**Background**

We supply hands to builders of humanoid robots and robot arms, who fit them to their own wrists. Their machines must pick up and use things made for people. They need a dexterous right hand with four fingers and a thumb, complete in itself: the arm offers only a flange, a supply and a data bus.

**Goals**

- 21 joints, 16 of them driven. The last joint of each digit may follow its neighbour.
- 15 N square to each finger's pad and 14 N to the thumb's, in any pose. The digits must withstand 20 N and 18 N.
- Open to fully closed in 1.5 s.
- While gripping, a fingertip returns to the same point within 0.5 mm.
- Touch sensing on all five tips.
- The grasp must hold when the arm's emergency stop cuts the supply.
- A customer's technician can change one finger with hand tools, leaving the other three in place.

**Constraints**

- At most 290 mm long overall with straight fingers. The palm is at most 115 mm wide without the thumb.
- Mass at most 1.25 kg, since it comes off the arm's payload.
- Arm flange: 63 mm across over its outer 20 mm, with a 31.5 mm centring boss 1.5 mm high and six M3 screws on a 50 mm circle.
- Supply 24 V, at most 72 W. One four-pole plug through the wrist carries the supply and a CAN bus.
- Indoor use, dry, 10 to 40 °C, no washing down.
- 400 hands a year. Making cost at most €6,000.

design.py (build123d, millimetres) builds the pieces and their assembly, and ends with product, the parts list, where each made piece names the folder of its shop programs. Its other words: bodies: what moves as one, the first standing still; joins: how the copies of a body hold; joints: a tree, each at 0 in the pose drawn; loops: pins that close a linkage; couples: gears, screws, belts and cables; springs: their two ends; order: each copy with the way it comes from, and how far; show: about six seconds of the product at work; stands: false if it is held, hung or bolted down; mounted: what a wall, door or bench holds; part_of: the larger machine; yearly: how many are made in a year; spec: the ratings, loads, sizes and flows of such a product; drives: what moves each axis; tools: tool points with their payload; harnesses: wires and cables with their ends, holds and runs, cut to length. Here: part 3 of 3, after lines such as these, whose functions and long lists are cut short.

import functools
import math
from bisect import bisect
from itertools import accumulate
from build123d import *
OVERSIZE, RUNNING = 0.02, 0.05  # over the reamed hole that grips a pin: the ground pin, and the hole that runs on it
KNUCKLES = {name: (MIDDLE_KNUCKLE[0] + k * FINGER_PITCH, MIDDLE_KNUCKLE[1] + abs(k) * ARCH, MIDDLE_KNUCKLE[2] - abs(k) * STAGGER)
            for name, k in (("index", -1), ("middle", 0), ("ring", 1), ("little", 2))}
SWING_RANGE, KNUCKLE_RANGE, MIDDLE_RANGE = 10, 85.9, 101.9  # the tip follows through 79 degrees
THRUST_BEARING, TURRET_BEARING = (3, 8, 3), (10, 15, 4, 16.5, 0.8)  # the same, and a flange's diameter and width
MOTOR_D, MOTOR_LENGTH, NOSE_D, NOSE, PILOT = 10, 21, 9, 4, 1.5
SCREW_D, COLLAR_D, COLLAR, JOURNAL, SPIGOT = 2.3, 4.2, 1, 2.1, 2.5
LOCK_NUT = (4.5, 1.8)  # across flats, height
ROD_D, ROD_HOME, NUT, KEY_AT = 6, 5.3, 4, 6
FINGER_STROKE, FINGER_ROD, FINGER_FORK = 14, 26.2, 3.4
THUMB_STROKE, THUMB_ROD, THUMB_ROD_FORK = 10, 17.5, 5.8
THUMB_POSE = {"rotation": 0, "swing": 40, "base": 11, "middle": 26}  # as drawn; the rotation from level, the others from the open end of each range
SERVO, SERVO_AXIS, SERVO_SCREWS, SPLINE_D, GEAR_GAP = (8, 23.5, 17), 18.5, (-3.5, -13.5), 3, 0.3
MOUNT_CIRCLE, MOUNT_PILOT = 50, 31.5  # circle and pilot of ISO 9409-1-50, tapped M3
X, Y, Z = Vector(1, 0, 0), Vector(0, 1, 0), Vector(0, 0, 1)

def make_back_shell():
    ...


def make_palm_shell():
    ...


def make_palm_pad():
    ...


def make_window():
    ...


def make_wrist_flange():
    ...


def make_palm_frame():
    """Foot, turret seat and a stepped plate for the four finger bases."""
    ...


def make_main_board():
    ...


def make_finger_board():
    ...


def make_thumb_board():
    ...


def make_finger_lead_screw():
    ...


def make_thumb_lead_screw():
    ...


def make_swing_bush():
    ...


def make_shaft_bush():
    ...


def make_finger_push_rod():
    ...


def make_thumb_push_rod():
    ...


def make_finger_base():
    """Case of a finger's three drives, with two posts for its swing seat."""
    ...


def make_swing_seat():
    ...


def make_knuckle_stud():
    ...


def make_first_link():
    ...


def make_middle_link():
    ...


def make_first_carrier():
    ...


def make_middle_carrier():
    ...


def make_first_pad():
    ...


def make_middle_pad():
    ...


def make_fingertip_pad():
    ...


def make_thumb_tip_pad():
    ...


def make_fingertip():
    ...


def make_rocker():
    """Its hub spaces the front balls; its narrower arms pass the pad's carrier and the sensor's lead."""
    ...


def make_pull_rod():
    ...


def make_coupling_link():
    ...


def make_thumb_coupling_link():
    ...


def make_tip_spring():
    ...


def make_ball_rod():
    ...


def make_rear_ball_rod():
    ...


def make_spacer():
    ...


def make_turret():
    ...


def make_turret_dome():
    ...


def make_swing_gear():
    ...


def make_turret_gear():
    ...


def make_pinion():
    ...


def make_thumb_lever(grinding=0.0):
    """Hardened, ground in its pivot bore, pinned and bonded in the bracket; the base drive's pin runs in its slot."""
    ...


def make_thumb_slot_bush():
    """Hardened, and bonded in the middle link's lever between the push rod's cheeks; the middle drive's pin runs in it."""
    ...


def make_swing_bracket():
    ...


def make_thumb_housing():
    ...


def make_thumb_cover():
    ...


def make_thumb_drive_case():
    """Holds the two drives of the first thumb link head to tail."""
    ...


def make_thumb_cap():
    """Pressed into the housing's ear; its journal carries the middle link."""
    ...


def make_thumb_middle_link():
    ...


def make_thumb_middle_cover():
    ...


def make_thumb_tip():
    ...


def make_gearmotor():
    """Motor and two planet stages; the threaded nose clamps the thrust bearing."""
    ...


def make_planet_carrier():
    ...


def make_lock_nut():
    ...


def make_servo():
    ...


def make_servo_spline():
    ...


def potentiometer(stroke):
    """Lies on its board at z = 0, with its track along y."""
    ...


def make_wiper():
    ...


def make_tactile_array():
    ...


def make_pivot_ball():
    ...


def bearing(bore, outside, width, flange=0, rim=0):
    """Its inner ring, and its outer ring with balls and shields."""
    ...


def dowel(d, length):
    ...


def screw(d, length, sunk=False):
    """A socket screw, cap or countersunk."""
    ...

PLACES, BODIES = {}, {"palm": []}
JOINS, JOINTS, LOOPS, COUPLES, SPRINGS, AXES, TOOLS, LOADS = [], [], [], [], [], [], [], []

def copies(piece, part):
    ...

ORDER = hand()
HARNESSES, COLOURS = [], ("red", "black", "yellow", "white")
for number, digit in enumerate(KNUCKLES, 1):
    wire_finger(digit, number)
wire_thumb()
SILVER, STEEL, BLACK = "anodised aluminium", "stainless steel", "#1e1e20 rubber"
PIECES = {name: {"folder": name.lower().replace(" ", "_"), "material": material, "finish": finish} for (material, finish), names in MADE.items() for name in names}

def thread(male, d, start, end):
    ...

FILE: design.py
PIECES["Ball rod"]["set"] = PIECES["Rear ball rod"]["set"] = True
for size, stroke in (("Finger", FINGER_STROKE), ("Thumb", THUMB_STROKE)):
    PIECES[f"{size} lead screw"]["threads"] = [thread(True, SCREW_D, Z * THRUST_BEARING[2], Z * (ROD_HOME + stroke + NUT))]
    PIECES[f"{size} push rod"]["threads"] = [thread(False, SCREW_D, Z * 0, Z * NUT)]
    for part, grams in (("potentiometer", 0.3), ("wiper", 0.03)):
        PIECES[f"{size} {part}"] = {"bought": f"linear potentiometer 10k, {stroke} mm travel", "finish": "black plastic", "grams": grams}
GEARMOTOR, MICRO_SERVO = "coreless DC motor 10 mm 12 V 5 W with two-stage planetary gearbox 36:1", "micro servo 12 V 0.55 N m with magnetic angle sensor"
BEARINGS = {"Thrust bearing": "open ball bearing 693 3x8x3", "Turret bearing": "flanged ball bearing F6700ZZ 10x15x4"}
PIECES |= {
    "Gearmotor": {"bought": GEARMOTOR, "finish": STEEL, "grams": 8.5, "threads": [thread(True, NOSE_D, Z * -PILOT, Z * -NOSE)]},
    "Planet carrier": {"bought": GEARMOTOR, "finish": STEEL, "grams": 0.5},
    "Lock nut": {"bought": "hexagon nut M2.3 to DIN 934", "finish": STEEL, "material": "stainless steel 304", "threads": [thread(False, SCREW_D, Z * 0, Z * LOCK_NUT[1])]},
    "Servo": {"bought": MICRO_SERVO, "finish": "black paint", "grams": 8.5, "threads": [thread(False, 2, (0, -SERVO_AXIS, z), (0, 4 - SERVO_AXIS, z)) for z in SERVO_SCREWS]},
    "Servo spline": {"bought": MICRO_SERVO, "finish": STEEL, "grams": 0.35},
    "Tactile array": {"bought": "piezoresistive tactile sensor array 6 x 12, 3.3 V, with I2C readout", "finish": "#c8801e plastic", "grams": 0.1},
    "Pivot ball": {"bought": "hardened pivot ball 4.2 x 3, bore 2.05", "finish": STEEL, "material": "bearing steel 100Cr6", "grams": 0.2},
    **{f"{name} {ring} ring": {"bought": sold, "finish": STEEL, "material": "bearing steel 100Cr6"} for name, sold in BEARINGS.items() for ring in ("inner", "outer")},
    **{name: {"bought": f"oversize dowel pin {float(d) + OVERSIZE:g} h5 x {length}, hardened to 60 HRC and ground", "finish": STEEL, "material": "bearing steel 100Cr6"}
       for name in PLACES if name.startswith("Dowel") for d, length in [name.split()[1].split("x")]},
    **{name: {"bought": name.replace(kind, standard), "finish": finish} for name in PLACES
       for kind, standard, finish in (("Screw", "ISO4762", "blackened steel"), ("Sunk screw", "ISO10642", "blackened steel")) if name.startswith(kind)}}


def curl(names, knuckle, middle):
    return {f"{name} {which}": angle for name in names for which, angle in (("knuckle", knuckle), ("middle joint", middle))}


def thumb_at(*angles):
    """A move of the thumb's four axes, the rotation from level and the others from the open end of their ranges."""
    return {name: angle - drawn for name, angle, drawn in zip(("thumb rotation", "thumb swing", "thumb base", "thumb middle joint"), angles, THUMB_POSE.values())}


def spread(degrees):
    return {f"{name} swing": degrees * share for name, share in zip(KNUCKLES, (-1, -0.3, 0.4, 1))}


if __name__ == "__main__":
    assembly = Compound(children=[
        *copies("Palm frame", make_palm_frame()),  # Palm frame
        *copies("Turret", make_turret()),  # Turret
        *copies("Swing bracket", make_swing_bracket()),  # Swing bracket
        *copies("Swing gear", make_swing_gear()),  # Swing gear
        *copies("Pinion", make_pinion()),  # Pinion
        *copies("Turret gear", make_turret_gear()),  # Turret gear
        *copies("Wrist flange", make_wrist_flange()),  # Wrist flange
        *copies("Finger base", make_finger_base()),  # Finger base
        *copies("Swing seat", make_swing_seat()),  # Swing seat
        *copies("First link", make_first_link()),  # First link
        *copies("Middle link", make_middle_link()),  # Middle link
        *copies("Rocker", make_rocker()),  # Rocker
        *copies("Pull rod", make_pull_rod()),  # Pull rod
        *copies("Coupling link", make_coupling_link()),  # Coupling link
        *copies("Fingertip", make_fingertip()),  # Fingertip
        *copies("Fingertip pad", make_fingertip_pad()),  # Fingertip pad
        *copies("Finger lead screw", make_finger_lead_screw()),  # Finger lead screw
        *copies("Lock nut", make_lock_nut()),  # Lock nut
        *copies("Finger push rod", make_finger_push_rod()),  # Finger push rod
        *copies("Ball rod", make_ball_rod()),  # Ball rod
        *copies("Rear ball rod", make_rear_ball_rod()),  # Rear ball rod
        *copies("Knuckle stud", make_knuckle_stud()),  # Knuckle stud
        *copies("Spacer", make_spacer()),  # Spacer
        *copies("Tip spring", make_tip_spring()),  # Tip spring
        *copies("Finger board", make_finger_board()),  # Finger board
        *copies("First carrier", make_first_carrier()),  # First carrier
        *copies("First pad", make_first_pad()),  # First pad
        *copies("Middle carrier", make_middle_carrier()),  # Middle carrier
        *copies("Middle pad", make_middle_pad()),  # Middle pad
        *copies("Main board", make_main_board()),  # Main board
        *copies("Palm shell", make_palm_shell()),  # Palm shell
        *copies("Back shell", make_back_shell()),  # Back shell
        *copies("Palm pad", make_palm_pad()),  # Palm pad
        *copies("Turret dome", make_turret_dome()),  # Turret dome
        *copies("Thumb housing", make_thumb_housing()),  # Thumb housing
        *copies("Thumb drive case", make_thumb_drive_case()),  # Thumb drive case
        *copies("Thumb middle link", make_thumb_middle_link()),  # Thumb middle link
        *copies("Thumb tip", make_thumb_tip()),  # Thumb tip
        *copies("Thumb tip pad", make_thumb_tip_pad()),  # Thumb tip pad
        *copies("Thumb coupling link", make_thumb_coupling_link()),  # Thumb coupling link
        *copies("Thumb lead screw", make_thumb_lead_screw()),  # Thumb lead screw
        *copies("Thumb push rod", make_thumb_push_rod()),  # Thumb push rod
        *copies("Thumb board", make_thumb_board()),  # Thumb board
        *copies("Thumb cap", make_thumb_cap()),  # Thumb cap
        *copies("Thumb middle cover", make_thumb_middle_cover()),  # Thumb middle cover
        *copies("Thumb cover", make_thumb_cover()),  # Thumb cover
        *copies("Thumb lever", make_thumb_lever()),  # Thumb lever
        *copies("Thumb slot bush", make_thumb_slot_bush()),  # Thumb slot bush
        *copies("Window", make_window()),  # Window
        *copies("Shaft bush", make_shaft_bush()),  # Shaft bush
        *copies("Servo", make_servo()),  # Servo
        *copies("Servo spline", make_servo_spline()),  # Servo spline
        *copies("Turret bearing inner ring", bearing(*TURRET_BEARING)[0]),  # Turret bearing inner ring
        *copies("Turret bearing outer ring", bearing(*TURRET_BEARING)[1]),  # Turret bearing outer ring
        *copies("Tactile array", make_tactile_array()),  # Tactile array
        *copies("Gearmotor", make_gearmotor()),  # Gearmotor
        *copies("Planet carrier", make_planet_carrier()),  # Planet carrier
        *copies("Thrust bearing inner ring", bearing(*THRUST_BEARING)[0]),  # Thrust bearing inner ring
        *copies("Thrust bearing outer ring", bearing(*THRUST_BEARING)[1]),  # Thrust bearing outer ring
        *copies("Finger wiper", make_wiper()),  # Finger wiper
        *copies("Pivot ball", make_pivot_ball()),  # Pivot ball
        *copies("Swing bush", make_swing_bush()),  # Swing bush
        *copies("Finger potentiometer", potentiometer(FINGER_STROKE)),  # Finger potentiometer
        *copies("Thumb wiper", make_wiper()),  # Thumb wiper
        *copies("Thumb potentiometer", potentiometer(THUMB_STROKE)),  # Thumb potentiometer
        *copies("Dowel 2x10", dowel(2, 10)),  # Dowel 2x10
        *copies("Sunk screw M2x6", screw(2, 6, sunk=True)),  # Sunk screw M2x6
        *copies("Screw M2x6", screw(2, 6)),  # Screw M2x6
        *copies("Screw M3x10", screw(3, 10)),  # Screw M3x10
        *copies("Dowel 2x14", dowel(2, 14)),  # Dowel 2x14
        *copies("Dowel 2x6", dowel(2, 6)),  # Dowel 2x6
        *copies("Dowel 2x4", dowel(2, 4)),  # Dowel 2x4
        *copies("Dowel 3x6", dowel(3, 6)),  # Dowel 3x6
        *copies("Dowel 2x16", dowel(2, 16)),  # Dowel 2x16
        *copies("Dowel 2x13", dowel(2, 13)),  # Dowel 2x13
        *copies("Screw M1.6x4", screw(1.6, 4)),  # Screw M1.6x4
        *copies("Sunk screw M2.5x8", screw(2.5, 8, sunk=True)),  # Sunk screw M2.5x8
        *copies("Dowel 2x5", dowel(2, 5)),  # Dowel 2x5
        *copies("Dowel 2x22", dowel(2, 22)),  # Dowel 2x22
        *copies("Dowel 2x18", dowel(2, 18)),  # Dowel 2x18
        *copies("Dowel 3x20", dowel(3, 20)),  # Dowel 3x20
    ])

product = {
    "name": "Dexterous robot hand",
    "yearly": 400,
    "pieces": PIECES,
    "bodies": BODIES,
    "joins": JOINS,  # all fixing threads also get threadlocker, and the press fits of turret gear and pins retaining compound
    "joints": JOINTS,  # neighbours swing together, and the thumb leaves the palm before it turns or bends fully; the controller sees to that
    "loops": LOOPS,
    "couples": COUPLES,
    "springs": SPRINGS,
    "drives": AXES,
    "tools": TOOLS,
    "harnesses": HARNESSES,
    "order": ORDER,
    "show": [
        {"move": spread(SWING_RANGE) | thumb_at(-15, 20, 0, 0), "seconds": 1},
        {"move": spread(0) | curl(["index"], 82, 11) | thumb_at(8, 74, 38, 0), "seconds": 1.5},
        {"move": curl(["index"], 10, 10) | thumb_at(20, 70, 5, 10), "seconds": 1},
        {"move": curl(KNUCKLES, 75, 85) | thumb_at(20, 85, 10, 45), "seconds": 1.5},
        {"move": curl(KNUCKLES, 0, 0) | thumb_at(*THUMB_POSE.values()), "seconds": 1.2}],
    "stands": False,
    "mounted": ["Wrist flange-1"],
    "part_of": "robot arm",
    "spec": {"size": [None, None, 263.5], "grams": 1100, "volts": 24, "watts": 72, "mates": [["Wrist flange-1", f"PCD {MOUNT_CIRCLE}"]], "loads": LOADS},
}
